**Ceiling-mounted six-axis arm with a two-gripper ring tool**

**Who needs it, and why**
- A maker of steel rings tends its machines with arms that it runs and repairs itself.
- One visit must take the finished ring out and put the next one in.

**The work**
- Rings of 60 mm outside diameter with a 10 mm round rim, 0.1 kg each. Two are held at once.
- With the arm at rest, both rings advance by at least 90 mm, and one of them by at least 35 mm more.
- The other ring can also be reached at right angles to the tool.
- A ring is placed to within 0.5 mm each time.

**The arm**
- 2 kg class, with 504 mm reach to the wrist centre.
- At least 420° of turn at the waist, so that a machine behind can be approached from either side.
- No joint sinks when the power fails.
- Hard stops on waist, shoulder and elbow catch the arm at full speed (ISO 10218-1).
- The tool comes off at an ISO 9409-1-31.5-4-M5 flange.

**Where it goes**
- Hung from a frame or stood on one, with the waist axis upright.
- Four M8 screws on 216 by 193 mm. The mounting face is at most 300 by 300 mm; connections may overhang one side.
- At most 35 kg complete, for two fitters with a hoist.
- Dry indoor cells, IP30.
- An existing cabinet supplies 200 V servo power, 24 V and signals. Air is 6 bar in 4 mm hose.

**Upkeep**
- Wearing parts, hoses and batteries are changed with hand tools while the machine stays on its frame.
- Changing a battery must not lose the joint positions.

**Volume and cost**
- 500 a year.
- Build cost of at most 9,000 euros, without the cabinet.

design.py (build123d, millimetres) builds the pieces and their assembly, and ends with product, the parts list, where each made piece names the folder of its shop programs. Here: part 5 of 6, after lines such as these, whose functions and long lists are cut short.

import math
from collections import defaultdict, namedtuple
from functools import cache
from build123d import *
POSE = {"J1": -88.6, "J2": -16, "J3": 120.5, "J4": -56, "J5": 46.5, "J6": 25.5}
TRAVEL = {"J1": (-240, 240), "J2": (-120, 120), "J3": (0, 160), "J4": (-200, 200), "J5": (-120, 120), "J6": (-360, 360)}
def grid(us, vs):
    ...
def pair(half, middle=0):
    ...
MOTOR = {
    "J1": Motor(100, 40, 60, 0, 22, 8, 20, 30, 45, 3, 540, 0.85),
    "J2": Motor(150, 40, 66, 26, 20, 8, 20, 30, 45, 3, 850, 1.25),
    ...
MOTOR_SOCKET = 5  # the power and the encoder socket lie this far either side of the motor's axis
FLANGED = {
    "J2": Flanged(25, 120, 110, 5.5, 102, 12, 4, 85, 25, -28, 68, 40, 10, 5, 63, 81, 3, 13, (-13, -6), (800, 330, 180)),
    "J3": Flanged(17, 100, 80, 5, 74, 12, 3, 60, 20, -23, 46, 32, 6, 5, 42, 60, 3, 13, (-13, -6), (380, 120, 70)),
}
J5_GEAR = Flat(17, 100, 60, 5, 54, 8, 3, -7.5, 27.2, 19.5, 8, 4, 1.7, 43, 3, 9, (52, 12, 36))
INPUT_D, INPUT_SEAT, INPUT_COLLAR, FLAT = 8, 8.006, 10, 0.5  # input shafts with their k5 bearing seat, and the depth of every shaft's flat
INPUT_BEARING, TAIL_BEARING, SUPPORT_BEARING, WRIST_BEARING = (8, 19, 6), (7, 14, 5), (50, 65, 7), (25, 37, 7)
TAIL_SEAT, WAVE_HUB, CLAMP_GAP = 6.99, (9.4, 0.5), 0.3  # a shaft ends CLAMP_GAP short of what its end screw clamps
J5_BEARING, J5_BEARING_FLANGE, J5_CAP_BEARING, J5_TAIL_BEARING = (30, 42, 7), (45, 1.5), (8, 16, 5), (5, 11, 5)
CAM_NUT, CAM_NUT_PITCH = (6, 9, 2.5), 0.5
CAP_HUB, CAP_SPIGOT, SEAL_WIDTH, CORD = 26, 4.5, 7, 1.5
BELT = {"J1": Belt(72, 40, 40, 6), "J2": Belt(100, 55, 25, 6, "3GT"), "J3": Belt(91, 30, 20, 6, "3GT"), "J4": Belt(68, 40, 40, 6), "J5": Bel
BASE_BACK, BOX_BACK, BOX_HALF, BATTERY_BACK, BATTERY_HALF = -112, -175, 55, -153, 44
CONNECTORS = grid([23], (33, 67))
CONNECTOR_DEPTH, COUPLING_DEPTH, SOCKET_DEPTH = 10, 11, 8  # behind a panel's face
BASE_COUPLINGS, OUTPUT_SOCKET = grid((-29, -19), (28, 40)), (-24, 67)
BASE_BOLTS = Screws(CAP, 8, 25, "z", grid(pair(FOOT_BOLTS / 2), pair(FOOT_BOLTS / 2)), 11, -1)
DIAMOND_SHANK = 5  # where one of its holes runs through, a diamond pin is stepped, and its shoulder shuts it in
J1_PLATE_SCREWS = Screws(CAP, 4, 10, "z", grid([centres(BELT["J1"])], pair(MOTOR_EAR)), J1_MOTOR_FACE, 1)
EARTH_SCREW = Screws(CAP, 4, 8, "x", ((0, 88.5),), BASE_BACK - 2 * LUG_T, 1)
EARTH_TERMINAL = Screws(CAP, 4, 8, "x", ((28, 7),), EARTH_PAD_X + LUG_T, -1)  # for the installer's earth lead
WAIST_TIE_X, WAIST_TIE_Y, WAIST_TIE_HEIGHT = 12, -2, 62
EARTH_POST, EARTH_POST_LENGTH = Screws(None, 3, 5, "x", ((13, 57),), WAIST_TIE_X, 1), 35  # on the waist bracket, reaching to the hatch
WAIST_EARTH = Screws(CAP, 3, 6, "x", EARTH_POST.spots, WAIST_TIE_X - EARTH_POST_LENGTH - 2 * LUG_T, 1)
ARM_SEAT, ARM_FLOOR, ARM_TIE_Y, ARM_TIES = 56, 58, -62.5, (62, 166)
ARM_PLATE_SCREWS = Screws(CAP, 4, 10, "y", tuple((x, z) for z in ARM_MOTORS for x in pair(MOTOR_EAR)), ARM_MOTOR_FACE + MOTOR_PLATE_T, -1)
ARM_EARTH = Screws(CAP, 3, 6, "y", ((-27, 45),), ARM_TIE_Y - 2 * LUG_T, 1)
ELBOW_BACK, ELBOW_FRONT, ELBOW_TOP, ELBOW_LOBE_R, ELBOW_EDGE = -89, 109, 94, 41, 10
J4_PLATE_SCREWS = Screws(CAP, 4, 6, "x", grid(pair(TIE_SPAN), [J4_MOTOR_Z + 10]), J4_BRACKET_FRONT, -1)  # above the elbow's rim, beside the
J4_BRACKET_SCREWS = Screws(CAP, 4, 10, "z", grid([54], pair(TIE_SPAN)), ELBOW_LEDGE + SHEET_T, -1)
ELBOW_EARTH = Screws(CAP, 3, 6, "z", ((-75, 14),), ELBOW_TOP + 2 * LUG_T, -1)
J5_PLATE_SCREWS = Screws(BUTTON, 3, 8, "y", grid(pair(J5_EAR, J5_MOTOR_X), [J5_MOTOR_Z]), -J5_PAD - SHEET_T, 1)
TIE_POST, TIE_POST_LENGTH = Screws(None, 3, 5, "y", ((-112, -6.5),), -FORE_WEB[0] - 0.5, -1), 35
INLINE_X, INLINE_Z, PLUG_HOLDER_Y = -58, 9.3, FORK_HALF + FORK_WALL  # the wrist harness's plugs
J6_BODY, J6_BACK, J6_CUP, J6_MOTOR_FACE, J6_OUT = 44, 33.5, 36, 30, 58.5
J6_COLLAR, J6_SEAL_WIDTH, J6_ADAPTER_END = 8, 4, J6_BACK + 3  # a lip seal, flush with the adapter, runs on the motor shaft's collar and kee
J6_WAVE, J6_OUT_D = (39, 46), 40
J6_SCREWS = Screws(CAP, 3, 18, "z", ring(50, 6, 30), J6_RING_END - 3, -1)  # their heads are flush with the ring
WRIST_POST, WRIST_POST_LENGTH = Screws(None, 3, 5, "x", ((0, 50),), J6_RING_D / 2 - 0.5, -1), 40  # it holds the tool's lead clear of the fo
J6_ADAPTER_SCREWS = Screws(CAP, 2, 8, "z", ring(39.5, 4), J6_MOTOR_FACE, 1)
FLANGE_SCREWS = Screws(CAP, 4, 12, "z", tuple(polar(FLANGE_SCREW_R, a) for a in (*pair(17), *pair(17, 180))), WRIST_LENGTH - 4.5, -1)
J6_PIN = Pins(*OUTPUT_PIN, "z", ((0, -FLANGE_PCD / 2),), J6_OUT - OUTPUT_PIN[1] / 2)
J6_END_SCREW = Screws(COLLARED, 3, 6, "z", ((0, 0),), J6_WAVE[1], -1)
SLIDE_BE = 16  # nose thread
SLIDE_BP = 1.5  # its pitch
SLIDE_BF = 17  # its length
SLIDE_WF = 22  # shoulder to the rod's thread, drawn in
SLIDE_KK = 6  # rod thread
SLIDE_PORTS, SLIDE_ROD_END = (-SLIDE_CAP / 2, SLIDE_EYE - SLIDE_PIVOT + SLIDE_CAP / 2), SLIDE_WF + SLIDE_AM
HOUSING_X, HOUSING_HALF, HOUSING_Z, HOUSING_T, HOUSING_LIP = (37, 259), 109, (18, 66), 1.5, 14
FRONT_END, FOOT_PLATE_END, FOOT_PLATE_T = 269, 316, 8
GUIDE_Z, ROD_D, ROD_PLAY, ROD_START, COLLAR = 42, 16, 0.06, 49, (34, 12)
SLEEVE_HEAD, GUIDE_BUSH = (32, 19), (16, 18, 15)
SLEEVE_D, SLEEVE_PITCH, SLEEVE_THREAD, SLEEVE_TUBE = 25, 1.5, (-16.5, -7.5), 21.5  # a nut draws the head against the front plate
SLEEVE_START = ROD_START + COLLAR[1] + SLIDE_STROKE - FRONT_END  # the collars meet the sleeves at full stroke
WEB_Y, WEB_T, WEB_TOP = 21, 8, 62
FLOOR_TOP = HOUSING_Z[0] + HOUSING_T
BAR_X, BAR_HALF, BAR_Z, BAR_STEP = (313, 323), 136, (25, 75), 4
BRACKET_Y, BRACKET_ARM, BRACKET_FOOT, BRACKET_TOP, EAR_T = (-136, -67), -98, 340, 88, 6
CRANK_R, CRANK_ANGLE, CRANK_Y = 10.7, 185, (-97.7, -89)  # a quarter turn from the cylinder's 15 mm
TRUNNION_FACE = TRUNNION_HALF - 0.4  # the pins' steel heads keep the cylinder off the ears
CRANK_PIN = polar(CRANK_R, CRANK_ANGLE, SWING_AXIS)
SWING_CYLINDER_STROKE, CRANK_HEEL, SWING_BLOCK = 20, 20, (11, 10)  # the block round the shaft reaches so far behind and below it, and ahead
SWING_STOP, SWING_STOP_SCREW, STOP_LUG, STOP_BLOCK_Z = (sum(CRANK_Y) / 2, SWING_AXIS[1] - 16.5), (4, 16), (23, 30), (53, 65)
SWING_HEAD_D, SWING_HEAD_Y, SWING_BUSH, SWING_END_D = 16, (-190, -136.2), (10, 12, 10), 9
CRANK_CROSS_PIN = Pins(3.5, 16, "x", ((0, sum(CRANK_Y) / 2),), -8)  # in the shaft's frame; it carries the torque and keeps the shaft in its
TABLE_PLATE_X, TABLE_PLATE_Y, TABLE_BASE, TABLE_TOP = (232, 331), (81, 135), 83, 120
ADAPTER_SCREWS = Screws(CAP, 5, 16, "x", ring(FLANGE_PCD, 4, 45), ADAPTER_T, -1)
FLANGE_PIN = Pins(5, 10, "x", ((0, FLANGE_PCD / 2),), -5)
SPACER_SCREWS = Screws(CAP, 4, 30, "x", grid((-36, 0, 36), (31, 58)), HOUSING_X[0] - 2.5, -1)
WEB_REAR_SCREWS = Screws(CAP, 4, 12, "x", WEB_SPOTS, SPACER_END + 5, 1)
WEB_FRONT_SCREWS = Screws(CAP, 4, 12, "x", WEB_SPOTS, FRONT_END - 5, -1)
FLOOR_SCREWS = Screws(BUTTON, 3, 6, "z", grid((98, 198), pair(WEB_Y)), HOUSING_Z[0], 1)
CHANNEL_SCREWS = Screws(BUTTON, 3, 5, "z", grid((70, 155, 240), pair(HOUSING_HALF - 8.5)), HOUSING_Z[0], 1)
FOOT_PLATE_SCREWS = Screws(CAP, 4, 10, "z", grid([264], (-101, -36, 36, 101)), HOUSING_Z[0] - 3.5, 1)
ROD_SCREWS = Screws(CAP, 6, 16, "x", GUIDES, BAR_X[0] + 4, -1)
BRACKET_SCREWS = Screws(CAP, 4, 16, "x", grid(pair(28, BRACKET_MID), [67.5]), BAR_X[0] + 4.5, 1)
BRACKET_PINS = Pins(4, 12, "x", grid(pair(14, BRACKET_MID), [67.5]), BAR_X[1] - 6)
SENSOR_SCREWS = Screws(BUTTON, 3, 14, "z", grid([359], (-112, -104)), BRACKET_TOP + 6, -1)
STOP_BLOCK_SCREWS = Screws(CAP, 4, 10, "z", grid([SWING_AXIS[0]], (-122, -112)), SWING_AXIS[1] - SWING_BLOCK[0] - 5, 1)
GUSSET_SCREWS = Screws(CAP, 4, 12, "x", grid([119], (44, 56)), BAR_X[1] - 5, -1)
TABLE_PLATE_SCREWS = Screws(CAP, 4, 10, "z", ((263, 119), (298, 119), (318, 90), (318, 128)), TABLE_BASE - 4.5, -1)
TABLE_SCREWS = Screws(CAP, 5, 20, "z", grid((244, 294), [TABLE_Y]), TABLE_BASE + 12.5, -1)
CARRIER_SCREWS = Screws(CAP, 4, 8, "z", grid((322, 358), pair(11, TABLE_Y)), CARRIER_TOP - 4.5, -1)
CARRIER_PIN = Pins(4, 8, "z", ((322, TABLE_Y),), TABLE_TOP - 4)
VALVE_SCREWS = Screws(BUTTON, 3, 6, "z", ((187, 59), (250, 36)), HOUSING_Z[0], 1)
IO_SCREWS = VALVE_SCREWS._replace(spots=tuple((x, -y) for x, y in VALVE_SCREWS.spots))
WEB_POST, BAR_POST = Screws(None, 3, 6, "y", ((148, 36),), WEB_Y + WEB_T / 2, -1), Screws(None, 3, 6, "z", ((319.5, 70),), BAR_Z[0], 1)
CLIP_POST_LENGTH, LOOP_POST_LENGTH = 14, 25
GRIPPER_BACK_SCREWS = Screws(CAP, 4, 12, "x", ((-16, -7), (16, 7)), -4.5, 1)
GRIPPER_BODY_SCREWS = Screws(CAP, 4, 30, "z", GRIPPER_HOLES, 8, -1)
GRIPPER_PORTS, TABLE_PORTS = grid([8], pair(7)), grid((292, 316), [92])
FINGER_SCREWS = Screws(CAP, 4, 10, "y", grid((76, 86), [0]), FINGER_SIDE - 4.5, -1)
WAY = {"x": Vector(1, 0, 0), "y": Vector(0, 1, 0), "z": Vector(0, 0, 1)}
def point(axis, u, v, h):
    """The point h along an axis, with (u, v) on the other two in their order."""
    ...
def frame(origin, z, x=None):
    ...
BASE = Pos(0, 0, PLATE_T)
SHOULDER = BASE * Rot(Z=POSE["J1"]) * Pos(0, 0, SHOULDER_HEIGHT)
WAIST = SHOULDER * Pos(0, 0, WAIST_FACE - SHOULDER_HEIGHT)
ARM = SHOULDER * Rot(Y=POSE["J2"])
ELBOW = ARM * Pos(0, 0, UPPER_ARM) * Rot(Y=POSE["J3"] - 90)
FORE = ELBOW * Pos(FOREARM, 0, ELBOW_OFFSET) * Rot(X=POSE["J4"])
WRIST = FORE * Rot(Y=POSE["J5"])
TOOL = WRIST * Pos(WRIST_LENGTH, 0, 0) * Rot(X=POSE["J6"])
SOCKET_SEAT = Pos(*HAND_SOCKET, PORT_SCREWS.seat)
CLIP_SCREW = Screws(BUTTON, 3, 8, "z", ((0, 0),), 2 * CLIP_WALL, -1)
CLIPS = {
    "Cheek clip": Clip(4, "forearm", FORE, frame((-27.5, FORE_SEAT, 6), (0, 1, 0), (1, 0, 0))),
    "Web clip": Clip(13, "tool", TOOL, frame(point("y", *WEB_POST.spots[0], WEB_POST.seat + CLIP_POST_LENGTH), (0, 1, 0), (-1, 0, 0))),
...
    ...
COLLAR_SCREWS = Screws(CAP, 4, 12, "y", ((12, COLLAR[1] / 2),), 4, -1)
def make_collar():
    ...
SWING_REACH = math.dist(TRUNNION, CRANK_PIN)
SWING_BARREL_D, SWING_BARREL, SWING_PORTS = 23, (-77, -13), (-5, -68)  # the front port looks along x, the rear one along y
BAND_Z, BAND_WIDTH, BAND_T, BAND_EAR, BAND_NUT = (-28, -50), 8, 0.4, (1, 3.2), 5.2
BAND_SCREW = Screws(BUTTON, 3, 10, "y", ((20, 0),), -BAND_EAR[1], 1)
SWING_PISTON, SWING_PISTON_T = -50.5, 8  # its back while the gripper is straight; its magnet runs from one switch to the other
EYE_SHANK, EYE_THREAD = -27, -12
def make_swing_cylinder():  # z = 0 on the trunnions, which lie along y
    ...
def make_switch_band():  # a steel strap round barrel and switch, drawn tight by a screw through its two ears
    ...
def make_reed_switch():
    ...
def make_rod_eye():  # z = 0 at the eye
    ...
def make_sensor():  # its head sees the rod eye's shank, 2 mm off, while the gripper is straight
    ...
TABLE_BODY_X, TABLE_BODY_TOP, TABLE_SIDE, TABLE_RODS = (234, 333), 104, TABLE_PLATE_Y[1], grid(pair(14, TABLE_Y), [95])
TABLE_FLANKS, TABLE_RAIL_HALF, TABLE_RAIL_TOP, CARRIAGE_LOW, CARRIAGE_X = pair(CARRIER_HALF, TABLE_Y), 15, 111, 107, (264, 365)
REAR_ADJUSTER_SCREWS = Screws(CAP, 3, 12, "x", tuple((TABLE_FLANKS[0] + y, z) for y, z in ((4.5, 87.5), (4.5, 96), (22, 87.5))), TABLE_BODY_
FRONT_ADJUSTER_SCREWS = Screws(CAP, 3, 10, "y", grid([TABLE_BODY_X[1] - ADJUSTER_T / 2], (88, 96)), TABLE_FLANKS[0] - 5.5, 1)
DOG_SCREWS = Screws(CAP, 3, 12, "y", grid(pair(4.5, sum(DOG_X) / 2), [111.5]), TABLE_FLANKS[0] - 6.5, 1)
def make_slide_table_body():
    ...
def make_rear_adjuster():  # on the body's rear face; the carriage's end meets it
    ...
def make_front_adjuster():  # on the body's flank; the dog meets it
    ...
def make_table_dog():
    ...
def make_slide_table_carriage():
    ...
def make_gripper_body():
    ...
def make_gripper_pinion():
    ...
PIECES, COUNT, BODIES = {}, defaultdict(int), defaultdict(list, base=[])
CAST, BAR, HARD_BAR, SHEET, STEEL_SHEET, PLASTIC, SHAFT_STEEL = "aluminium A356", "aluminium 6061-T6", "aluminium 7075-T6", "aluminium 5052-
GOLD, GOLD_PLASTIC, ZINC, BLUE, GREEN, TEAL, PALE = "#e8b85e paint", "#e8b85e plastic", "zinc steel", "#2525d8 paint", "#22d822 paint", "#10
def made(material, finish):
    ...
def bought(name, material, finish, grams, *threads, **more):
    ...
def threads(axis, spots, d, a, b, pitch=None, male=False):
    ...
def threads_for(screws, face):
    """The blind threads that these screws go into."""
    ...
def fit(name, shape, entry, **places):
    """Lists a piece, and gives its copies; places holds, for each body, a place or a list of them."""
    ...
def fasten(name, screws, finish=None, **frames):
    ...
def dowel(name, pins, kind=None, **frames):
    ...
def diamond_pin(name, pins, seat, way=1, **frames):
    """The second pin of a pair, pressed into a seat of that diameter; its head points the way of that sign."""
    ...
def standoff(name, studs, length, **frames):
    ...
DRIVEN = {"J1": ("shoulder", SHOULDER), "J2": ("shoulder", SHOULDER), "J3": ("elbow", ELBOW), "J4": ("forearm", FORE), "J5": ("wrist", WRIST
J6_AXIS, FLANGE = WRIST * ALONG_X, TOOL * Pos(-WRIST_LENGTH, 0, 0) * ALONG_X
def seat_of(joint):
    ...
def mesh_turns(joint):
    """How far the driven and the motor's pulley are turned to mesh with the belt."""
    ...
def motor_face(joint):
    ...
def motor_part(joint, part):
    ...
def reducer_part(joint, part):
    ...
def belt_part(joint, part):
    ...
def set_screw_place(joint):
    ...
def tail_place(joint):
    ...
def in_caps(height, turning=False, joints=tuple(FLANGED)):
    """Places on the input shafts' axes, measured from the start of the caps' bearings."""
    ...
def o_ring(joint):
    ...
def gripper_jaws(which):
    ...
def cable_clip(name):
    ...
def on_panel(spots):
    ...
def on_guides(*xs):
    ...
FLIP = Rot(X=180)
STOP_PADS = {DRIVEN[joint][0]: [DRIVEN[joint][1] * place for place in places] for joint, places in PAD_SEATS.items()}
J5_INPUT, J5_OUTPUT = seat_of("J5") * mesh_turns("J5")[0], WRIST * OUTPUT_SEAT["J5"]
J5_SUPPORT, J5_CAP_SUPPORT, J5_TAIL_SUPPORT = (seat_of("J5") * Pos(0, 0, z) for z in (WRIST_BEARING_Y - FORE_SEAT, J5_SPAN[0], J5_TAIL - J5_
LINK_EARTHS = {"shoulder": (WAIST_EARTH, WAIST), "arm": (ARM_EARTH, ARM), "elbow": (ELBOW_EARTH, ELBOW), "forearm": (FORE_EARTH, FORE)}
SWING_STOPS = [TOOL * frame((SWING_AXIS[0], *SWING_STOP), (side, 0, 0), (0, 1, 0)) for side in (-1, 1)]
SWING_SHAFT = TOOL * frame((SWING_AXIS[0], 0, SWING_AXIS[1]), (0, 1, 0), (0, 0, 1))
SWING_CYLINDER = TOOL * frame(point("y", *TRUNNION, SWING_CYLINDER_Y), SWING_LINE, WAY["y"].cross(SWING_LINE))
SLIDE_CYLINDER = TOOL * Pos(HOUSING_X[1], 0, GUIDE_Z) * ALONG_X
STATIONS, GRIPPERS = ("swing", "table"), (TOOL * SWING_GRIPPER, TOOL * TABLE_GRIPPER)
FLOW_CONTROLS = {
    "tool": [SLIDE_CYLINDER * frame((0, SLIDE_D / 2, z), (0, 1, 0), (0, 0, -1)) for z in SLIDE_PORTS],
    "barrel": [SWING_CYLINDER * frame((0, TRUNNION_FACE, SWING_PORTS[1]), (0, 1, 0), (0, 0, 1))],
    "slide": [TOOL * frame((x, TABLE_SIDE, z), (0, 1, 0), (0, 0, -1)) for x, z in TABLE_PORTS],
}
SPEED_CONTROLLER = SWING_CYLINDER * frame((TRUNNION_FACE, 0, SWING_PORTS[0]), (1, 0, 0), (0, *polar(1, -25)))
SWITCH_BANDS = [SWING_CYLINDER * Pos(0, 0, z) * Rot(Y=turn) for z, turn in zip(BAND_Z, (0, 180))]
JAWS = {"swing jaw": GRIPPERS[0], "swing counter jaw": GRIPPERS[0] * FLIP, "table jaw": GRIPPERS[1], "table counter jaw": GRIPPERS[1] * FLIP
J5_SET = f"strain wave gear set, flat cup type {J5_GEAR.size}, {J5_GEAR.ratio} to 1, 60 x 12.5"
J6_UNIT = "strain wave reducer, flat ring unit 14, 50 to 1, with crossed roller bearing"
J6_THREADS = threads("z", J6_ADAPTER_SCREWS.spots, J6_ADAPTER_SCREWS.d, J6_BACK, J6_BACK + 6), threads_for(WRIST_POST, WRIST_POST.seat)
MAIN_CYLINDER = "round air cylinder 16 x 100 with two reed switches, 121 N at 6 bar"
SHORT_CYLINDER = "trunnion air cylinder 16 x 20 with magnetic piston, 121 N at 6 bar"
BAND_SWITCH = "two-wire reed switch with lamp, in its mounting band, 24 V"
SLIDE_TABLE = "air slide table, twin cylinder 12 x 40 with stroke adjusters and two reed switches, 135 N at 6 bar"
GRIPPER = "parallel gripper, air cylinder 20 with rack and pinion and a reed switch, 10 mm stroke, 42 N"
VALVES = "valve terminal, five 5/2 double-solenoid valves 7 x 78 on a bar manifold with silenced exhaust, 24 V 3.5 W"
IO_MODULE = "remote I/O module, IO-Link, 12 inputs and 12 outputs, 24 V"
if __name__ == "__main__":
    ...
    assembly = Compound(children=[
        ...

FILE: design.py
        *motor_part("J3", "encoder"),  # J3 motor encoder
        *motor_part("J3", "screw"),  # J3 motor screw
        *belt_part("J3", "motor pulley"),  # J3 motor pulley
        *belt_part("J3", "belt"),  # J3 belt
        *belt_part("J3", "input pulley"),  # J3 input pulley
        *reducer_part("J3", "wave generator"),  # J3 wave generator
        *reducer_part("J3", "reducer"),  # J3 reducer
        *reducer_part("J3", "reducer screw"),  # J3 reducer screw
        *reducer_part("J3", "cap screw"),  # J3 cap screw
        *reducer_part("J3", "reducer output"),  # J3 reducer output
        *reducer_part("J3", "output screw"),  # J3 output screw
        *motor_part("J4", "stator"),  # J4 motor stator
        *motor_part("J4", "rotor"),  # J4 motor rotor
        *motor_part("J4", "brake"),  # J4 motor brake
        *motor_part("J4", "encoder"),  # J4 motor encoder
        *motor_part("J4", "screw"),  # J4 motor screw
        *belt_part("J4", "motor pulley"),  # J4 motor pulley
        *belt_part("J4", "belt"),  # J4 belt
        *belt_part("J4", "input pulley"),  # J4 input pulley
        *reducer_part("J4", "pulley screw"),  # J4 pulley screw
        *reducer_part("J4", "wave generator"),  # J4 wave generator
        *reducer_part("J4", "reducer"),  # J4 reducer
        *reducer_part("J4", "reducer screw"),  # J4 reducer screw
        *reducer_part("J4", "reducer output"),  # J4 reducer output
        *reducer_part("J4", "output screw"),  # J4 output screw
        *motor_part("J5", "stator"),  # J5 motor stator
        *motor_part("J5", "rotor"),  # J5 motor rotor
        *motor_part("J5", "brake"),  # J5 motor brake
        *motor_part("J5", "encoder"),  # J5 motor encoder
        *motor_part("J5", "screw"),  # J5 motor screw
        *belt_part("J5", "motor pulley"),  # J5 motor pulley
        *belt_part("J5", "belt"),  # J5 belt
        *belt_part("J5", "input pulley"),  # J5 input pulley
        *fit("J5 wave generator", make_wave_generator(J5_GEAR.cup - 1, INPUT_D, 0, J5_GEAR.flange, WAVE_HUB[1]), bought(J5_SET, "alloy steel", "bright steel", J5_GEAR.grams[2]), **{"J5 input": J5_INPUT}),  # J5 wave generator
        *fit("J5 reducer", make_circular_spline(), bought(J5_SET, "alloy steel", "grey steel", J5_GEAR.grams[0]), forearm=seat_of("J5")),  # J5 reducer
        *reducer_part("J5", "reducer screw"),  # J5 reducer screw
        *fit("J5 reducer output", make_flexspline(), bought(J5_SET, "alloy steel", "bright steel", J5_GEAR.grams[1]), wrist=J5_OUTPUT),  # J5 reducer output
        *reducer_part("J5", "output screw"),  # J5 output screw
        *motor_part("J6", "stator"),  # J6 motor stator
        *motor_part("J6", "rotor"),  # J6 motor rotor
        *motor_part("J6", "brake"),  # J6 motor brake
        *motor_part("J6", "encoder"),  # J6 motor encoder
        *motor_part("J6", "screw"),  # J6 motor screw
        *fit("J6 reducer", make_j6_housing(), bought(J6_UNIT, "alloy steel", "#dcdcd2 paint", 185, *J6_THREADS), wrist=J6_AXIS),  # J6 reducer
        *fit("J6 reducer output", make_j6_output(), bought(J6_UNIT, "bearing steel", "bright steel", 105, threads("z", FLANGE_SCREWS.spots, FLANGE_SCREWS.d, J6_OUT, J6_OUT - 7.8)), tool=FLANGE),  # J6 reducer output
        *fit("J6 wave generator", make_wave_generator(J6_CUP - 0.6, MOTOR["J6"].shaft, *J6_WAVE), bought(J6_UNIT, "alloy steel", "bright steel", 40), **{"J6 rotor": J6_AXIS}),  # J6 wave generator
        *fasten("J6 reducer screw", J6_SCREWS, wrist=J6_AXIS),  # J6 reducer screw
        *fasten("J6 end screw", J6_END_SCREW, **{"J6 rotor": J6_AXIS}),  # J6 end screw
        *[copy for j in DRIVEN if j != "J5" for copy in reducer_part(j, "dowel")],  # Output dowel
        *dowel("Output dowel", J6_PIN, tool=FLANGE),  # Output dowel
        *fit("J6 motor adapter", make_j6_motor_adapter(), made(BAR, "aluminium"), wrist=J6_AXIS),  # J6 motor adapter
        *fit("J6 lip seal", make_lip_seal(J6_COLLAR, MOTOR["J6"].pilot, J6_SEAL_WIDTH), bought("rotary shaft seal 8 x 14 x 4, NBR", "rubber NBR", "black rubber", 1),
             wrist=J6_AXIS * Pos(0, 0, J6_ADAPTER_END) * FLIP),  # J6 lip seal
        *fasten("J6 adapter screw", J6_ADAPTER_SCREWS, wrist=J6_AXIS),  # J6 adapter screw
        *fit("Tool flange", make_tool_flange(), made(SHAFT_STEEL, "nickel"), tool=FLANGE),  # Tool flange
        *fasten("Tool flange screw", FLANGE_SCREWS, tool=FLANGE),  # Tool flange screw
        *fit("Motor plate", make_motor_plate(), made(STEEL_SHEET, ZINC), base=motor_face("J1"), arm=[motor_face("J2"), motor_face("J3")]),  # Motor plate
        *fasten("J1 plate screw", J1_PLATE_SCREWS, base=BASE),  # J1 plate screw
        *fasten("Arm plate screw", ARM_PLATE_SCREWS, arm=ARM),  # Arm plate screw
        *fit("J4 motor bracket", make_j4_motor_bracket(), made(STEEL_SHEET, ZINC), elbow=ELBOW),  # J4 motor bracket
        *fasten("J4 bracket screw", J4_BRACKET_SCREWS, elbow=ELBOW),  # J4 bracket screw
        *fit("J4 motor plate", make_j4_motor_plate(), made(STEEL_SHEET, ZINC), elbow=ELBOW),  # J4 motor plate
        *fasten("J4 plate screw", J4_PLATE_SCREWS, elbow=ELBOW),  # J4 plate screw
        *fit("J5 motor plate", make_j5_motor_plate(), made(STEEL_SHEET, ZINC), forearm=FORE),  # J5 motor plate
        *fasten("J5 plate screw", J5_PLATE_SCREWS, forearm=FORE),  # J5 plate screw
        *fit("J2 input cap", make_j2_input_cap(), made(BAR, "aluminium"), arm=seat_of("J2")),  # J2 input cap
        *fit("J3 input cap", make_j3_input_cap(), made(BAR, "aluminium"), arm=seat_of("J3")),  # J3 input cap
        *fit("J5 input cap", make_j5_input_cap(), made(BAR, "aluminium"), forearm=seat_of("J5")),  # J5 input cap
        *o_ring("J2"),  # J2 O-ring
        *o_ring("J3"),  # J3 O-ring
        *fit("Input shaft", make_input_shaft(), made(SHAFT_STEEL, "bright steel"), **{f"{j} input": seat_of(j) * mesh_turns(j)[0] for j in ("J2", "J3")}),  # Input shaft
        *fit("J5 input shaft", make_j5_input_shaft(), made(SHAFT_STEEL, "bright steel"), **{"J5 input": J5_INPUT}),  # J5 input shaft
        *fit("J5 cap bearing outer ring", make_outer_ring(*J5_CAP_BEARING), {"bought": "BEARING 688"}, forearm=J5_CAP_SUPPORT),  # J5 cap bearing outer ring
        *fit("J5 cap bearing inner ring", make_inner_ring(*J5_CAP_BEARING), {"bought": "BEARING 688"}, **{"J5 input": J5_CAP_SUPPORT}),  # J5 cap bearing inner ring
        *fit("J5 tail bearing outer ring", make_outer_ring(*J5_TAIL_BEARING), {"bought": "BEARING 685"}, wrist=J5_TAIL_SUPPORT),  # J5 tail bearing outer ring
        *fit("J5 tail bearing inner ring", make_inner_ring(*J5_TAIL_BEARING), {"bought": "BEARING 685"}, **{"J5 input": J5_TAIL_SUPPORT}),  # J5 tail bearing inner ring
        *fit("J5 shaft nut", make_nut(*CAM_NUT), bought("thin nut M6 x 0.5", "steel", "blackened steel", 0.8, threads("z", CENTRE, CAM_NUT[0], 0, CAM_NUT[2], CAM_NUT_PITCH)),
             **{"J5 input": J5_INPUT * Pos(0, 0, -WAVE_HUB[1]) * FLIP}),  # J5 shaft nut
        *fasten("J5 end screw", J5_END_SCREW, **{"J5 input": J5_INPUT}),  # J5 end screw
        *fit("Input bearing outer ring", make_outer_ring(*INPUT_BEARING), {"bought": "BEARING 698"}, **in_caps(0)),  # Input bearing outer ring
        *fit("Input bearing inner ring", make_inner_ring(*INPUT_BEARING), {"bought": "BEARING 698"}, **in_caps(0, turning=True)),  # Input bearing inner ring
        *fit("Tail bearing outer ring", make_outer_ring(*TAIL_BEARING), {"bought": "BEARING 687"}, **{DRIVEN[j][0]: tail_place(j) for j in FLANGED}),  # Tail bearing outer ring
        *fit("Tail bearing inner ring", make_inner_ring(*TAIL_BEARING), {"bought": "BEARING 687"}, **{f"{j} input": tail_place(j) for j in FLANGED}),  # Tail bearing inner ring
        *[copy for j in FLANGED for copy in reducer_part(j, "end screws")],  # Shaft end screw
        *fit("Input circlip", make_circlip(), bought("bore circlip DIN 472 19 x 1, groove 20 x 1.1", "spring steel", "blackened steel", 0.8, flexible=True), **in_caps(-1)),  # Input circlip
        *fit("Input lip seal", make_lip_seal(INPUT_COLLAR, INPUT_BEARING[1], SEAL_WIDTH), bought("rotary shaft seal 10 x 19 x 7, NBR", "rubber NBR", "black rubber", 2), **in_caps(-2 - SEAL_WIDTH, joints=("J2", "J3"))),  # Input lip seal
        *fit("Motor set screw", make_set_screw(3, 4), {"bought": "ISO4026 M3x4"}, **{f"{j} rotor": set_screw_place(j) for j in BELT}),  # Motor set screw
        *fit("Tool adapter", make_tool_adapter(), made(BAR, "white paint"), tool=TOOL),  # Tool adapter
        *fasten("Adapter screw", ADAPTER_SCREWS, tool=TOOL),  # Adapter screw
        *dowel("Flange dowel", FLANGE_PIN, tool=TOOL),  # Flange dowel
        *fit("Spacer block", make_spacer_block(), made(BAR, "#e020e0 paint"), tool=TOOL),  # Spacer block
        *fit("Backplate", make_backplate(), made(BAR, TEAL), tool=TOOL),  # Backplate
        *fasten("Spacer screw", SPACER_SCREWS, tool=TOOL),  # Spacer screw
        *fit("Web", make_web(), made(BAR, TEAL), tool=[TOOL, TOOL * Pos(0, -2 * WEB_Y, 0)]),  # Web
        *fasten("Web rear screw", WEB_REAR_SCREWS, tool=TOOL),  # Web rear screw
        *fasten("Web front screw", WEB_FRONT_SCREWS, tool=TOOL),  # Web front screw
        *fit("Front plate", make_front_plate(), made(BAR, GREEN), tool=TOOL),  # Front plate
        *fit("Channel cover", make_channel_cover(), made(SHEET, TEAL), tool=TOOL),  # Channel cover
        *fit("Clinch nut", make_clinch_nut(), {"bought": "CLINCH M3"}, tool=[TOOL * Pos(x, y, FLOOR_TOP + HOUSING_T) for x, y in CHANNEL_SCREWS.spots]),  # Clinch nut
        *fit("Housing floor", make_housing_floor(), made(SHEET, TEAL), tool=TOOL),  # Housing floor
        *fasten("Floor screw", FLOOR_SCREWS, tool=TOOL),  # Floor screw
        *fasten("Channel screw", CHANNEL_SCREWS, tool=TOOL),  # Channel screw
        *fit("Foot plate", make_foot_plate(), made(BAR, "#10b8b0 paint"), tool=TOOL),  # Foot plate
        *fasten("Foot plate screw", FOOT_PLATE_SCREWS, tool=TOOL),  # Foot plate screw
        *fit("Guide sleeve", make_guide_sleeve(), made(BAR, "#e87820 paint"), tool=on_guides(FRONT_END)),  # Guide sleeve
        *fit("Sleeve nut", make_nut(SLEEVE_D, 30, 5), bought("lock nut M25 x 1.5", "brass", "nickel", 11, threads("z", CENTRE, SLEEVE_D, 0, 5, SLEEVE_PITCH)),
             tool=[place * Rot(Z=90) * FLIP for place in on_guides(HOUSING_X[1])]),  # Sleeve nut
        *fit("Guide bush", make_ring(*GUIDE_BUSH), bought("wrapped plain bush 16 x 18 x 15, PTFE lined", "bronze", "bronze", 6), tool=on_guides(FRONT_END + SLEEVE_START, FRONT_END + SLEEVE_HEAD[1] - GUIDE_BUSH[2])),  # Guide bush
        *fit("Guide rod", make_guide_rod(), made(BAR, "#f0e020 anodised"), slide=on_guides(BAR_X[0])),  # Guide rod
        *fit("Stop collar", make_collar(), bought("slit clamp collar 16 x 34 x 12", "aluminium 6061", "#e02020 paint", 21, threads("y", COLLAR_SCREWS.spots, 4, -0.6, -10)), slide=on_guides(ROD_START)),  # Stop collar
        *fasten("Collar screw", COLLAR_SCREWS, slide=on_guides(ROD_START)),  # Collar screw
        *fit("Slide cylinder", make_slide_body(), bought(MAIN_CYLINDER, "stainless steel 304 and aluminium", "aluminium", 92, threads("z", CENTRE, SLIDE_BE, 0, SLIDE_BF, SLIDE_BP, True),
             threads("y", grid([0], SLIDE_PORTS), 5, 10, 5)), tool=SLIDE_CYLINDER),  # Slide cylinder
        *fit("Slide piston", make_slide_rod(), bought(MAIN_CYLINDER, "stainless steel", "chrome", 44, threads("z", CENTRE, SLIDE_KK, SLIDE_WF, SLIDE_ROD_END, male=True)), slide=SLIDE_CYLINDER),  # Slide piston
        *fit("Nose nut", make_nut(SLIDE_BE, 22, 6), bought("cylinder nose nut M16 x 1.5", "steel", ZINC, 10, threads("z", CENTRE, 16, 0, 6, 1.5)), tool=SLIDE_CYLINDER * Pos(0, 0, FRONT_END - HOUSING_X[1])),  # Nose nut
        *fit("Flow control", make_flow_control(), bought("one-way flow control elbow M5, 3 mm hose", "brass and PBT", "nickel", 4, threads("z", CENTRE, 5, 0, -3.5, male=True)), **FLOW_CONTROLS),  # Flow control
        *fit("Floating joint", make_floating_joint(), bought("floating joint M6", "steel", "nickel", 20, threads("z", CENTRE, 6, 0, 9), threads("z", CENTRE, 6, 16, 33, male=True)),
             slide=SLIDE_CYLINDER * Pos(0, 0, SLIDE_ROD_END - 9)),  # Floating joint
        *fit("Joint lock nut", make_nut(SLIDE_KK, 10, 3.2), {"bought": "ISO4035 M6"}, slide=[SLIDE_CYLINDER * Pos(0, 0, z) * FLIP for z in (SLIDE_ROD_END - 9, BAR_X[0] - HOUSING_X[1])]),  # Joint lock nut
        *fit("Crossbar", make_crossbar(), made(BAR, BLUE), slide=TOOL),  # Crossbar
        *fasten("Rod screw", ROD_SCREWS, slide=TOOL),  # Rod screw
        *fit("Swing bracket", make_swing_bracket(), made(BAR, GREEN), slide=TOOL),  # Swing bracket
        *fasten("Swing bracket screw", BRACKET_SCREWS, slide=TOOL),  # Swing bracket screw
        *dowel("Bracket dowel", BRACKET_PINS._replace(spots=BRACKET_PINS.spots[:1]), slide=TOOL),  # Bracket dowel
        *diamond_pin("Bracket diamond pin", BRACKET_PINS, DIAMOND_SHANK, -1, slide=TOOL),  # Bracket diamond pin
        *fit("Swing bush", make_ring(*SWING_BUSH), bought("wrapped plain bush 10 x 12 x 10, PTFE lined", "bronze", "bronze", 3),
             slide=[SWING_SHAFT * Pos(0, 0, y) for y in (BRACKET_Y[0], BRACKET_ARM - SWING_BUSH[2])]),  # Swing bush
        *fit("Swing sensor", make_sensor(), bought("two-wire inductive proximity switch, block type, 3 mm range, 24 V", "PBT", "white plastic", 6), slide=TOOL),  # Swing sensor
        *fasten("Sensor screw", SENSOR_SCREWS, ZINC, slide=TOOL),  # Sensor screw
        *fit("Swing shaft", make_swing_shaft(), made(HARD_BAR, "aluminium"), swing=SWING_SHAFT),  # Swing shaft
        *fit("Crank", make_crank(), made(BAR, "#f0e020 paint"), swing=SWING_SHAFT),  # Crank
        *dowel("Crank cross pin", CRANK_CROSS_PIN, bought("coiled spring pin ISO 8750, 3.5 x 16", "spring steel", "blackened steel", 0.8), swing=SWING_SHAFT),  # Crank cross pin
        *fit("Stop block", make_stop_block(), made(BAR, GREEN), slide=TOOL),  # Stop block
        *fasten("Stop block screw", STOP_BLOCK_SCREWS, slide=TOOL),  # Stop block screw
        *fit("Swing stop screw", make_set_screw(*SWING_STOP_SCREW), {"bought": "ISO4026 M4x16"}, slide=[at * Pos(0, 0, CRANK_HEEL + SWING_STOP_SCREW[1]) for at in SWING_STOPS]),  # Swing stop screw
        *fit("Swing stop nut", make_nut(4, 7, 2), {"bought": "ISO4035 M4"}, slide=[at * Pos(0, 0, STOP_LUG[1]) for at in SWING_STOPS]),  # Swing stop nut
        *fit("Crank pin", make_shoulder_screw(9.2), bought("shoulder screw 5 x 9, M4", "steel", "bright steel", 4, threads("z", CENTRE, 4, 0, -5, male=True)),
             swing=TOOL * Pos(point("y", *CRANK_PIN, CRANK_Y[1])) * along_y()),  # Crank pin
        *fit("Swing cylinder", make_swing_cylinder(), bought(SHORT_CYLINDER, "aluminium", PALE, 64, *[threads(axis, [(0, z)], 5, TRUNNION_FACE, 6) for axis, z in zip("xy", SWING_PORTS)],
             *[threads("y", CENTRE, 4, s * TRUNNION_FACE, s * 4.5) for s in (-1, 1)]), barrel=SWING_CYLINDER),  # Swing cylinder
        *fit("Switch band", make_switch_band(), bought(BAND_SWITCH, "stainless steel", "stainless steel", 4, threads("y", BAND_SCREW.spots, 3, BAND_EAR[0], BAND_NUT)), barrel=SWITCH_BANDS),  # Switch band
        *fit("Reed switch", make_reed_switch(), bought(BAND_SWITCH, "PBT", "black plastic", 1), barrel=SWITCH_BANDS),  # Reed switch
        *fasten("Band screw", BAND_SCREW, barrel=SWITCH_BANDS),  # Band screw
        *fit("Speed controller", make_speed_controller(), bought("one-way flow control elbow M5 with knob and lock nut, 3 mm hose", "brass and PBT", "white plastic", 8, threads("z", CENTRE, 5, 0, -3.5, male=True)),
             barrel=SPEED_CONTROLLER),  # Speed controller
        *fit("Trunnion pin", make_shoulder_screw(EAR_T + 0.5), bought("shoulder screw 5 x 6.5, M4", "steel", "bright steel", 3, threads("z", CENTRE, 4, 0, -5, male=True)),
             barrel=[SWING_CYLINDER * frame((0, s * TRUNNION_FACE, 0), (0, s, 0)) for s in (-1, 1)]),  # Trunnion pin
        *fit("Swing piston", make_piston(16, 5, SWING_PISTON, SWING_PISTON_T, SWING_REACH + EYE_THREAD), bought(SHORT_CYLINDER, "stainless steel", "chrome", 18,
             threads("z", CENTRE, 5, SWING_REACH + EYE_SHANK - 5, SWING_REACH + EYE_THREAD, male=True)), piston=SWING_CYLINDER),  # Swing piston
        *fit("Rod eye", make_rod_eye(), bought("rod eye M5, bore 5", "steel", "nickel", 9, threads("z", CENTRE, 5, EYE_SHANK, EYE_THREAD)), piston=SWING_CYLINDER * Pos(0, 0, SWING_REACH)),  # Rod eye
        *fit("Eye lock nut", make_nut(5, 8, 2.5), {"bought": "ISO4035 M5"}, piston=SWING_CYLINDER * Pos(0, 0, SWING_REACH + EYE_SHANK) * FLIP),  # Eye lock nut
        *fit("Gusset", make_gusset(), made(BAR, "#e020e0 paint"), slide=TOOL),  # Gusset
        *fasten("Gusset screw", GUSSET_SCREWS, slide=TOOL),  # Gusset screw
        *fit("Table plate", make_table_plate(), made(BAR, "#e02020 paint"), slide=TOOL),  # Table plate
        *fasten("Table plate screw", TABLE_PLATE_SCREWS, slide=TOOL),  # Table plate screw
        *fit("Slide table body", make_slide_table_body(), bought(SLIDE_TABLE, "aluminium", PALE, 255, threads("y", TABLE_PORTS, 5, TABLE_SIDE, TABLE_SIDE - 5),
             threads_for(REAR_ADJUSTER_SCREWS, TABLE_BODY_X[0]), threads_for(FRONT_ADJUSTER_SCREWS, TABLE_FLANKS[0])), slide=TOOL),  # Slide table body
        *fit("Rear adjuster", make_rear_adjuster(), bought(SLIDE_TABLE, "aluminium and steel", "grey steel", 24), slide=TOOL),  # Rear adjuster
        *fit("Front adjuster", make_front_adjuster(), bought(SLIDE_TABLE, "aluminium and steel", "grey steel", 19), slide=TOOL),  # Front adjuster
        *fit("Table dog", make_table_dog(), bought(SLIDE_TABLE, "steel", "grey steel", 17), table=TOOL),  # Table dog
        *fasten("Rear adjuster screw", REAR_ADJUSTER_SCREWS, ZINC, slide=TOOL),  # Rear adjuster screw
        *fasten("Front adjuster screw", FRONT_ADJUSTER_SCREWS, ZINC, slide=TOOL),  # Front adjuster screw
        *fasten("Dog screw", DOG_SCREWS, ZINC, table=TOOL),  # Dog screw
        *fasten("Slide table screw", TABLE_SCREWS, slide=TOOL),  # Slide table screw

        *fit("Slide table carriage", make_slide_table_carriage(), bought(SLIDE_TABLE, "aluminium", "aluminium", 150, threads("z", CARRIER_SCREWS.spots, 4, TABLE_TOP, TABLE_TOP - 7),
             threads_for(DOG_SCREWS, TABLE_FLANKS[0])), table=TOOL),  # Slide table carriage
        *fit("Carrier", make_carrier(), made(BAR, "#1818b0 paint"), table=TOOL),  # Carrier
        *fasten("Carrier screw", CARRIER_SCREWS, table=TOOL),  # Carrier screw
        *dowel("Carrier dowel", CARRIER_PIN, table=TOOL),  # Carrier dowel
        *fit("Gripper body", make_gripper_body(), bought(GRIPPER, "aluminium", PALE, 185, threads("x", GRIPPER_BACK_SCREWS.spots, 4, 0, 9)), swing=GRIPPERS[0], table=GRIPPERS[1]),  # Gripper body
        *fasten("Swing gripper screw", GRIPPER_BODY_SCREWS, swing=GRIPPERS[0]),  # Swing gripper screw
        *fasten("Table gripper screw", GRIPPER_BACK_SCREWS, table=GRIPPERS[1]),  # Table gripper screw
        *fit("Gripper pinion", make_gripper_pinion(), bought(GRIPPER, "stainless steel", "bright steel", 2.5), **{"swing pinion": GRIPPERS[0], "table pinion": GRIPPERS[1]}),  # Gripper pinion
        *gripper_jaws("jaw"),  # Gripper jaw
        *gripper_jaws("counter jaw"),  # Gripper counter jaw
        *fit("Finger", make_finger(), made(HARD_BAR, "aluminium"), **JAWS),  # Finger
        *fasten("Finger screw", FINGER_SCREWS, **JAWS),  # Finger screw
        *fit("Valve terminal", make_valve_terminal(), bought(VALVES, "aluminium and PBT", "light grey plastic", 230, threads("z", VALVE_SCREWS.spots, 3, FLOOR_TOP, FLOOR_TOP + 7)), tool=TOOL),  # Valve terminal
        *fasten("Valve screw", VALVE_SCREWS, tool=TOOL),  # Valve screw
        *fit("IO module", make_io_module(), bought(IO_MODULE, "PBT", "dark grey plastic", 55, threads("z", IO_SCREWS.spots, 3, FLOOR_TOP, FLOOR_TOP + 7)), tool=TOOL),  # IO module
        *fasten("IO module screw", IO_SCREWS, tool=TOOL),  # IO module screw
        *standoff("Clip post", WEB_POST, CLIP_POST_LENGTH, tool=TOOL),  # Clip post
        *standoff("Loop post", BAR_POST, LOOP_POST_LENGTH, slide=TOOL),  # Loop post
        *fit("Plug holder", make_plug_holder(), bought("self-adhesive connector holder 16 x 39", "PA66", "white plastic", 1), forearm=FORE),  # Plug holder
        *cable_clip("Cheek clip"),  # Cheek clip
        *cable_clip("Web clip"),  # Web clip
        *cable_clip("Loop clip"),  # Loop clip
        *cable_clip("Middle clip"),  # Middle clip
        *cable_clip("Table clip"),  # Table clip
        *cable_clip("Swing clip"),  # Swing clip
        *cable_clip("Lead clip"),  # Lead clip
        *standoff("Wrist post", WRIST_POST, WRIST_POST_LENGTH, wrist=J6_AXIS),  # Wrist post
        *cable_clip("Wrist clip"),  # Wrist clip
        *[screw for clip in CLIPS.values() for screw in fasten("Clip screw", CLIP_SCREW, **{clip.body: clip.link * clip.at})],  # Clip screw
    ])

    # ============================================================ product
    def spot(at, *local):
        return list((at * Pos(*local)).position)

    def heading(at, way):
        """A direction such as "-y" of a frame, in the product's frame."""
        return list((at * Pos(WAY[way[1]] * int(way[0] + "1"))).position - at.position)

    def each(*names):
        """All copies of these pieces; copies and groups stand for themselves."""
        return [copy for name in names for copy in ([f"{name}-{k + 1}" for k in range(COUNT[name])] if name in PIECES else [name])]

    def put(names, at=None, way=None, travel=40):
        step = {"put": each(*names.split(", "))}
        return {**step, "from": heading(at, way), "travel": travel} if at else step

    def group(name, *steps):
        return {"group": name, "steps": list(steps)}

    def joint(name, kind, on, moves, at, way, span=None, **more):
        return {"name": name, "type": kind, "on": on, "moves": moves, "at": list(at.position), "axis": heading(at, way), **({"range": list(span)} if span else {}), **more}

    def axis(name, on, moves, at, way):
        return joint(name, "hinge", on, moves, at, way, [end - POSE[name] for end in TRAVEL[name]])

    def motor_unit(j):
        return put(", ".join(f"{j} motor {part}" for part in ("stator", "rotor", "brake", "encoder") if f"{j} motor {part}" in PIECES))

    def motor_group(j, plate, *more):
        return group(f"{j} motor", motor_unit(j), *[put(piece, motor_face(j), "+z") for piece in (plate, f"{j} motor screw", *more, f"{j} motor pulley")],
                     put(f"Motor set screw-{j[1]}", set_screw_place(j), "+z"))

    def reducer_unit(j):
        return f"{j} reducer, {j} reducer output, {j} wave generator"

    def hollow_steps(j):
        at = seat_of(j)
        return [group(f"{j} gear", put(reducer_unit(j)), put(f"{j} input pulley", at, "-z"), put(f"{j} pulley screw", at, "-z")),
                put(f"@{j} gear", at, "+z", 80), put(f"{j} reducer screw", at, "+z")]

    def arm_joint_steps(j, k):
        """Cap, shaft and reducer are joined on the bench, and go into the link as one cartridge. The hub finds its place in the far bearing, and is tightened last."""
        at, hub_screws = seat_of(j), ", ".join(each("Support hub screw")[6 * k - 6:6 * k])
        inside = [f"Input bearing outer ring-{k}, Input bearing inner ring-{k}", f"Input circlip-{k}", f"Input shaft-{k}", f"Input lip seal-{k}", f"{j} O-ring"]
        behind = [f"Tail bearing outer ring-{k}, Tail bearing inner ring-{k}", f"Shaft end screw-{2 * k - 1}"]
        return [group(f"{j} cap", put(f"{j} input cap"), *[put(piece, at, "-z") for piece in inside]),
                group(f"{j} gear", put(reducer_unit(j)), put(f"@{j} cap", at, "+z"), put(f"{j} cap screw", at, "+z"), *[put(piece, at, "-z") for piece in behind]),
                put(f"@{j} gear", at, "+z", 60), put(f"{j} reducer screw", at, "+z"), put(f"{j} output screw", ARM, "-y", 130), put(f"Support hub-{k}", ARM, "-y", 50), put(hub_screws, ARM, "-y")]

    def rings(bearing):
        return f"{bearing} outer ring, {bearing} inner ring"

    def wrist_group():
        """The wrist is built on the bench; the J6 motor's leads are led out through the far bearing before the cover goes on."""
        at = seat_of("J5")
        return group("wrist", put("Wrist housing"), put(rings("J5 tail bearing"), at, "+z"), put(rings("Wrist bearing"), at, "-z"),
                     group("J6 adapter", put("J6 motor adapter"), put("J6 lip seal", WRIST, "-x")),
                     group("J6 drive", motor_unit("J6"), put("@J6 adapter", WRIST, "+x"), put("J6 motor screw", WRIST, "+x"), put(reducer_unit("J6"), WRIST, "+x"),
                           put("J6 end screw", WRIST, "+x"), put("J6 adapter screw", WRIST, "-x", 90)),
                     put("@J6 drive", WRIST, "+x", 110), put("J6 reducer screw", WRIST, "+x"),
                     group("flange", put("Tool flange"), put("Output dowel-5", WRIST, "-x"), put("Flange dowel", WRIST, "+x")), put("@flange", WRIST, "+x"), put("Tool flange screw", WRIST, "+x"),
                     put("Wrist cover", WRIST, "-x", 50), put("Wrist cover screw", WRIST, "-x", 50))

    def wrist_joint_steps():
        """The wrist goes into its bearing first; the gear set is then built onto it from outside, the wave generator last, on its shaft in the cap."""
        at = seat_of("J5")
        return [put(rings("J5 bearing"), at, "-z", 70), wrist_group(), put("@wrist", at, "-z", 80),
                put("J5 reducer, J5 reducer output", at, "+z"), put("J5 output screw", at, "+z"),
                group("J5 cap", put("J5 input cap"), *[put(piece, at, "-z") for piece in (rings("J5 cap bearing"), "J5 input shaft", "J5 wave generator", "J5 shaft nut")]),
                put("@J5 cap", at, "+z"), put("J5 reducer screw", at, "+z")]

    def belt_steps(j, end_screw):
        """The belt goes over the motor's pulley and the input pulley into the belt."""
        return [put(piece, seat_of(j), "+z") for piece in (f"{j} belt", f"{j} input pulley", end_screw)]

    def pad_steps(body, first):
        return [put(piece, at, "+z") for k, at in enumerate(STOP_PADS[body], first) for piece in (f"Stop pad-{k}", f"Stop pad screw-{2 * k - 1}, Stop pad screw-{2 * k}")]

    def gripper_steps(k):
        steps = [put(f"Gripper body-{k}, Gripper pinion-{k}, Gripper jaw-{k}, Gripper counter jaw-{k}")]
        for n, way in ((2 * k - 1, "+y"), (2 * k, "-y")):
            steps += [put(f"Finger-{n}", TOOL, way), put(f"Finger screw-{2 * n - 1}, Finger screw-{2 * n}", TOOL, way)]
        return steps

    def clip_steps(*names):
        places = {name: CLIPS[name].link * CLIPS[name].at for name in names}
        return [put(piece, at, "+z", 12) for name, at in places.items() for piece in (name, f"Clip screw-{list(CLIPS).index(name) + 1}")]

    def earth_steps(screw, at):
        return [group(screw.lower(), put(screw), put(screw.replace("screw", "lock washer"), at, "-z")), put(f"@{screw.lower()}", at, "+z", 60)]

    def lifted(name, *moves, at=TOOL):
        """A piece that comes in by several straight moves, listed from its place outward."""
        return {"put": each(name), "path": [[length * c for c in heading(at, way)] for way, length in moves]}

    # Set screws, and all screws in the drives and on the tool, go in with medium thread locker.
    order = [
        put("Base"), *hollow_steps("J1"), put("J1 belt", BASE, "-z", 130), motor_group("J1", "Motor plate-1"), put("@J1 motor", BASE, "-z", 130), put("J1 plate screw", BASE, "-z", 120),
        put("Tie bar-1", BASE, "-z"), put("Base tie screw", BASE, "-z", 50), put("Stop bar, Stop ring", BASE, "+z"), put("Stop bar screw", BASE, "+z"),
        group("waist", put("Waist flange"), put("Waist tube, Waist dog, Output dowel-1", BASE, "-z"), put("Waist grommet-1, Shoulder dowel", BASE, "+z")),
        put("@waist", BASE, "+z", 90), put("J1 output screw", BASE, "+z"), put("Waist grommet-2", BASE, "-z", 120),
        group("waist bracket", put("Waist bracket"), put("Earth nut", WAIST, "+x"), put("Earth post", WAIST, "-x")), put("@waist bracket", BASE, "+z"), put("Waist bracket screw", BASE, "+z", 80),
        group("shoulder", put("Shoulder"), put("Output dowel-2", ARM, "+y")), put("@shoulder", BASE, "+z", 90), put("Shoulder bolt", BASE, "+z", 190),
        put("Support bearing outer ring-1, Support bearing inner ring-1", ARM, "-y", 70),
        put("Upper arm", ARM, "+z", 130), *arm_joint_steps("J2", 1), put("Cover post", ARM, "+y"), *pad_steps("shoulder", 1)[:2],
        group("elbow", put("Elbow"), put("Output dowel-3", ARM, "+y"), put("Support bearing outer ring-2, Support bearing inner ring-2", ARM, "-y"), *pad_steps("elbow", 3)),
        put("@elbow", ARM, "+z", 130), *arm_joint_steps("J3", 2),
        motor_group("J2", "Motor plate-2"), put("@J2 motor", ARM, "+y", 150), motor_group("J3", "Motor plate-3"), put("@J3 motor", ARM, "+y", 150),
        *belt_steps("J2", "Shaft end screw-2"), *belt_steps("J3", "Shaft end screw-4"), put("Arm plate screw", ARM, "+y"), put("Tie bar-2, Tie bar-3", ARM, "-y"), put("Arm tie screw", ARM, "-y"),
        *hollow_steps("J4"), lifted("J4 belt", ("-x", 10), ("+z", 80), at=ELBOW), put("Tie bar-4", ELBOW, "+z", 60), put("Elbow tie screw", ELBOW, "+z", 60),
        group("forearm", put("Forearm frame"), put("Output dowel-4", FORE, "-x"), put("Roll tube", FORE, "-x"), lifted("Roll grommet-1", ("+x", 5), ("+y", 50), at=FORE)),
        put("@forearm", FORE, "+x", 90), put("J4 output screw", FORE, "+x", 180),
        lifted("Roll grommet-2", ("-x", 20), ("+z", 70), at=ELBOW),
        motor_group("J4", "J4 motor plate", "J4 motor bracket"), lifted("@J4 motor", ("-x", 10), ("+z", 60), at=ELBOW), put("J4 bracket screw", ELBOW, "+z", 70), put("J4 plate screw", ELBOW, "+x", 20),
        *wrist_joint_steps(), motor_group("J5", "J5 motor plate"), put("@J5 motor", FORE, "-y", 100), *belt_steps("J5", "J5 end screw"), put("J5 plate screw", FORE, "-y"),
        group("belt cover", put("Belt cover"), put("Belt cover insert", FORE, "+y")), put("@belt cover", FORE, "-y"), put("Belt cover screw, Tie post, Forearm dowel, Forearm diamond pin", FORE, "+y", 100),
        put("Panel post, Board post", BASE, "-x"), *earth_steps("Earth screw-1", *screw_places(EARTH_SCREW, BASE)), *earth_steps("Earth screw-2", *screw_places(EARTH_TERMINAL, BASE)),
        *[step for k, earth in enumerate(LINK_EARTHS.values(), 1) for step in earth_steps(f"Link earth screw-{k}", *screw_places(*earth))],
        put("Battery board", BASE, "-x", 70), put("Board screw", BASE, "-x", 70), put("Connector box", BASE, "-x", 70),
        put("Forearm cheek", FORE, "+y", 60), put("Forearm screw", FORE, "+y", 70),
        group("wrist hub", put("Wrist hub"), put("Wrist shim", FORE, "-y")), put("@wrist hub", FORE, "+y"), put("Wrist hub screw, Plug holder", FORE, "+y"), *clip_steps("Cheek clip"),
        group("ports", put("Port panel"), put("Hand air coupling, Tool air coupling, Hand input socket", FORE, "+z"), put("Hand socket screw", FORE, "+z")), put("@ports", FORE, "+z"), put("Port panel screw", FORE, "+z"),
        group("panel", put("Connector panel"), put("Power connector, Signal connector, Base air coupling, Hand output socket", BASE, "-x"), put("Connector screw", BASE, "-x")),
        put("@panel", BASE, "-x"), put("Panel screw", BASE, "-x"), put("Battery cover", BASE, "-x", 90), put("Battery cover screw", BASE, "-x", 90),
        put("Shoulder hatch", SHOULDER, "-x", 60), put("Hatch screw", SHOULDER, "-x", 60), *pad_steps("shoulder", 1)[2:], put("Arm cover-1", ARM, "+y"), put(", ".join(each("Arm cover screw")[:6]), ARM, "+y"),
        put("Arm cover-2", ARM, "-y"), put(", ".join(each("Arm cover screw")[6:]), ARM, "-y"),
        put("Elbow cover", ELBOW, "+z"), put("Elbow cover screw-1, Elbow cover screw-2", ELBOW, "+y"), put("Elbow cover screw-3, Elbow cover screw-4", ELBOW, "-y"),
        put("Wiring cover", FORE, "+y"), put("Wiring cover screw, Lead post, Wrist post", FORE, "+y"), *clip_steps("Lead clip", "Wrist clip"),
        put("Bottom cover", BASE, "-z"), put("Bottom cover screw", BASE, "-z"),
        put("Hose hatch", BASE, "-y"), put("Hose hatch screw", BASE, "-y"),
        group("plate", put("Mounting plate"), put("Base dowel, Base diamond pin", BASE, "+z")), put("@plate", BASE, "-z"),
        *[{"put": [bolt], "path": [[0, 0, 35], [0, 1.5 * y, 0]]} for bolt, (_, y) in zip(each("Base bolt"), BASE_BOLTS.spots)],

        put("Tool adapter", TOOL, "+x"), put("Adapter screw", TOOL, "+x"), put("Spacer block", TOOL, "+x"),
        group("spine", put("Backplate"), put("Web", TOOL, "+x"), put("Web rear screw", TOOL, "-x")), put("@spine", TOOL, "+x"), put("Spacer screw", TOOL, "+x", 270),
        put("Clip post", TOOL, "+y"), *clip_steps("Web clip"),
        group("guide", put("Front plate"), put("Guide sleeve", TOOL, "+x", 120), put("Sleeve nut", TOOL, "-x", 110), put("Guide bush-1, Guide bush-3", TOOL, "-x"), put("Guide bush-2, Guide bush-4", TOOL, "+x"),
              put("Slide cylinder, Slide piston", TOOL, "-x", 150), put("Nose nut", TOOL, "+x"), put("Joint lock nut-1", TOOL, "+x"), put("Floating joint", TOOL, "+x"), put("Joint lock nut-2", TOOL, "+x"),
              put("Flow control-1, Flow control-2", TOOL, "+z")),
        put("@guide", TOOL, "+x", 180), put("Web front screw", TOOL, "+x", 80),
        put("Guide rod", TOOL, "+x", 280), group("collars", put("Stop collar"), put("Collar screw", TOOL, "+z")), lifted("@collars", ("-x", 14), ("+z", 60)),
        group("bracket", put("Swing bracket"), put("Swing bush-1", TOOL, "-y"), put("Swing bush-2", TOOL, "+y", 50), put("Bracket dowel, Bracket diamond pin", TOOL, "-x")),
        group("crossbar", put("Crossbar"), put("@bracket", TOOL, "+x"), put("Swing bracket screw", TOOL, "-x"), put("Gusset", TOOL, "-x"), put("Gusset screw", TOOL, "+x")),
        put("@crossbar", TOOL, "+x", 100), put("Rod screw", TOOL, "+x", 100),
        put("Housing floor", TOOL, "-z", 60), put("Floor screw", TOOL, "-z", 60), put("Valve terminal, IO module", TOOL, "+z", 60), put("Valve screw, IO module screw", TOOL, "-z", 60),
        put("Foot plate", TOOL, "-z", 60), put("Foot plate screw, Loop post", TOOL, "-z", 60), *clip_steps("Loop clip", "Middle clip", "Table clip", "Swing clip"),
        put("Swing shaft", TOOL, "-y", 60), put("Crank", TOOL, "+y"), put("Crank cross pin", TOOL, "+z"),
        group("stops", put("Stop block"), *[put(f"Swing stop {piece}-{k}", at, "+z") for k, at in enumerate(SWING_STOPS, 1) for piece in ("screw", "nut")]),
        put("@stops", TOOL, "-z"), put("Stop block screw", TOOL, "-z"),
        group("swing cylinder", put("Swing cylinder, Swing piston"), *[put(f"Switch band-{k}, Reed switch-{k}", SWING_CYLINDER, "-z", 70) for k in (1, 2)], put("Band screw", SWING_CYLINDER, "-y"),
              put("Eye lock nut", SWING_CYLINDER, "+z"), put("Rod eye", SWING_CYLINDER, "+z"),
              put("Speed controller", SWING_CYLINDER, "+x"), put("Flow control-3", SWING_CYLINDER, "+y")),
        lifted("@swing cylinder", ("+z", 70)), put("Trunnion pin-1", TOOL, "-y"), put("Trunnion pin-2, Crank pin", TOOL, "+y"), put("Swing sensor", TOOL, "+z"), put("Sensor screw", TOOL, "+z"),
        group("swing gripper", *gripper_steps(1)), put("@swing gripper", TOOL, "+z"), put("Swing gripper screw", TOOL, "+z"),
        put("Table plate", TOOL, "+z"), put("Table plate screw", TOOL, "+z"),
        group("slide table", put("Slide table body, Slide table carriage"), put("Rear adjuster", TOOL, "-x"), put("Rear adjuster screw", TOOL, "-x"),
              put("Front adjuster, Table dog", TOOL, "-y"), put("Front adjuster screw, Dog screw", TOOL, "-y")),
        put("@slide table", TOOL, "+z"), put("Slide table screw", TOOL, "+z", 60), put("Carrier dowel", TOOL, "+z"),
        group("table gripper", *gripper_steps(2), put("Carrier", TOOL, "-x"), put("Table gripper screw", TOOL, "-x", 110)), put("@table gripper", TOOL, "+z", 60), put("Carrier screw", TOOL, "+z"),
        put("Flow control-4, Flow control-5", TOOL, "+y"),
        group("channel", put("Channel cover"), *[lifted(nut, ("+z", 4), ("-y" if y > 0 else "+y", 20), ("-z", 30)) for nut, (_, y) in zip(each("Clinch nut"), CHANNEL_SCREWS.spots)]),
        lifted("@channel", ("+z", 8), ("-x", 60), ("+z", 70)), put("Channel screw", TOOL, "-z", 60),
    ]

    def joins(how, pieces, *hosts):
        """Joins the copies of a piece to their hosts, an equal share to each."""
        copies = each(pieces)
        return [[copy, each(*hosts)[k * len(each(*hosts)) // len(copies)], how] for k, copy in enumerate(copies)]

    def drive(j, rated, peak, speed):
        return {"joint": j, "by": each(f"{j} motor stator", f"{j} motor rotor"), "rated": rated, "peak": peak, "speed": speed, "brake": bool(MOTOR[j].brake)}

    def air_drive(name, fixed, moving, newtons, speed):
        """Rated at 5 bar, peak at 6."""
        return {"joint": name, "by": each(fixed, moving), "rated": round(newtons * 5 / 6), "peak": newtons, "speed": speed}

    # Electrics. The controller, with the six servo amplifiers, the brake outputs and the two-channel stop circuit that cuts the
    # amplifiers' power and drops the brakes, stands in a cabinet of its own and is left out; its two cables end at the base.
    #   Motor phases, 200 V, from the amplifiers   power connector -> pins 1 to 4 of each motor: U, V, W, PE; 0.45 to 1.25 A, three times that at peak; 600 V wire
    #   Brakes, 24 V, 0.25 A each, brake outputs   signal connector's second housing -> pins 5 and 6, beyond the earth pin, on J2 to J6
    #   Encoders, 5 V, 0.1 A each                  signal connector -> each encoder; the data runs in a screened twisted pair, its screen on pin 6
    #   Encoder back-up, 3.6 V, 0.2 mA in all      battery board, a diode for each cell -> pin 5 of each encoder, and back from its own ground pin
    #   Earth, under 0.1 ohm to the wrist          power connector -> AWG18 from screw to screw on base, shoulder, upper arm, elbow and forearm -> J6 motor -> its bare adapter -> wrist
    #   Hand lines, 24 V, 0.3 A, four signals      signal connector -> socket on the forearm -> tool lead -> I/O module (supply, and IO-Link on the first line)
    #   Nine switches on the five air drives, 24 V their own leads -> the I/O module's inputs
    #   Ten valve coils, 24 V, 15 mA each          the I/O module's outputs -> valve lead
    #   Hand outputs, 24 V, four of 0.1 A          signal connector -> socket on the base, for the user's valves
    #   Air, 6 bar                                 four 4 x 2.5 hoses from the base to the forearm, three of them spare -> tool lead -> valve terminal -> two hoses to each cylinder
    def end(on, by, at, local, way, row=None, **more):
        return {"on": on, "by": by, "at": spot(at, *local), "out": heading(at, way), **({"row": heading(at, row)} if row else {}), **more}

    def hold(at, local, way, tie=None):
        return {**({"tie": tie} if tie else {}), "at": spot(at, *local), "along": heading(at, way)}

    def clip_hold(name):
        clip = CLIPS[name]
        return {"by": f"{name}-1", **hold(clip.link * clip.at, (0, *clip_eye(clip.d)), "+x")}

    output_socket, input_socket = on_panel([OUTPUT_SOCKET])[0], FORE * SOCKET_SEAT
    ends = {
        "power": end("Power connector-1", "Micro-Fit 2x12", on_panel(CONNECTORS)[0], (0, 0, -CONNECTOR_DEPTH), "-z", "+x"),
        "signal": end("Signal connector-1", "JST PHD 30", on_panel(CONNECTORS)[1], (0, SIGNAL_ROWS[0], -CONNECTOR_DEPTH), "-z", "+x"),
        "control": end("Signal connector-1", "JST PHD 22", on_panel(CONNECTORS)[1], (0, SIGNAL_ROWS[1], -CONNECTOR_DEPTH), "-z", "+x"),
        "earth": end("Earth screw-1", "ring M4", BASE, (BASE_BACK, *EARTH_SCREW.spots[0]), "-z", "-x"),
        "shoulder earth": end("Link earth screw-1", "ring M3", WAIST, (WAIST_TIE_X - EARTH_POST_LENGTH, *WAIST_EARTH.spots[0]), "+z", "-x"),
        "arm earth": end("Link earth screw-2", "ring M3", ARM, point("y", *ARM_EARTH.spots[0], ARM_TIE_Y), "+x", "-y"),
        "elbow earth": end("Link earth screw-3", "ring M3", ELBOW, (*ELBOW_EARTH.spots[0], ELBOW_TOP), "+x", "+z"),
        "forearm earth": end("Link earth screw-4", "ring M3", FORE, point("y", *TIE_POST.spots[0], TIE_POST.seat + TIE_POST_LENGTH), "-z", "+y"),
        "battery": {"board": "Battery board-1", "ref": "J1"},
        "outputs": end("Hand output socket-1", "JST GH 5", output_socket, (0, 0, -SOCKET_DEPTH), "-z", "+x"),
        "inputs": end("Hand input socket-1", "JST GH 6", input_socket, (0, 0, -SOCKET_DEPTH), "-z", "+x", after="Port panel screw-1"),
    }

    def motor_plugs(j):
        sockets = {"motor": (f"JST PA {6 if MOTOR[j].brake else 4}", -MOTOR_SOCKET), "encoder": ("JST PH 6", MOTOR_SOCKET)}
        return {f"{j} {name}": end(f"{j} motor encoder-1", plug, motor_face(j), (x, 0, motor_back(MOTOR[j])), "-z", "+y", fitted_in_place=j == "J5", keyed=f"sleeve marked {j}")
                for name, (plug, x) in sockets.items()}

    def inline_plugs(way):
        """Where the wrist's harness parts from the arm's, under the wiring cover."""
        return {name: end("Plug holder-1", "JST SM 6", FORE, (INLINE_X, PLUG_HOLDER_Y + 4.4, z), way, "+z", fitted_in_place=True, keyed="pins and sockets change sides")
                for name, z in zip(("J6 motor", "J6 encoder"), pair(INLINE_Z))}

    for j in BELT:
        ends |= motor_plugs(j)
    ends |= {name: {**plug, "mates": name.replace("J6", "Wrist.arm"), "after": "Clip screw-1"} for name, plug in inline_plugs("-x").items()}
    power_pins, control_pins, wires, pairs = iter(range(1, 25)), iter(range(1, 23)), [], []
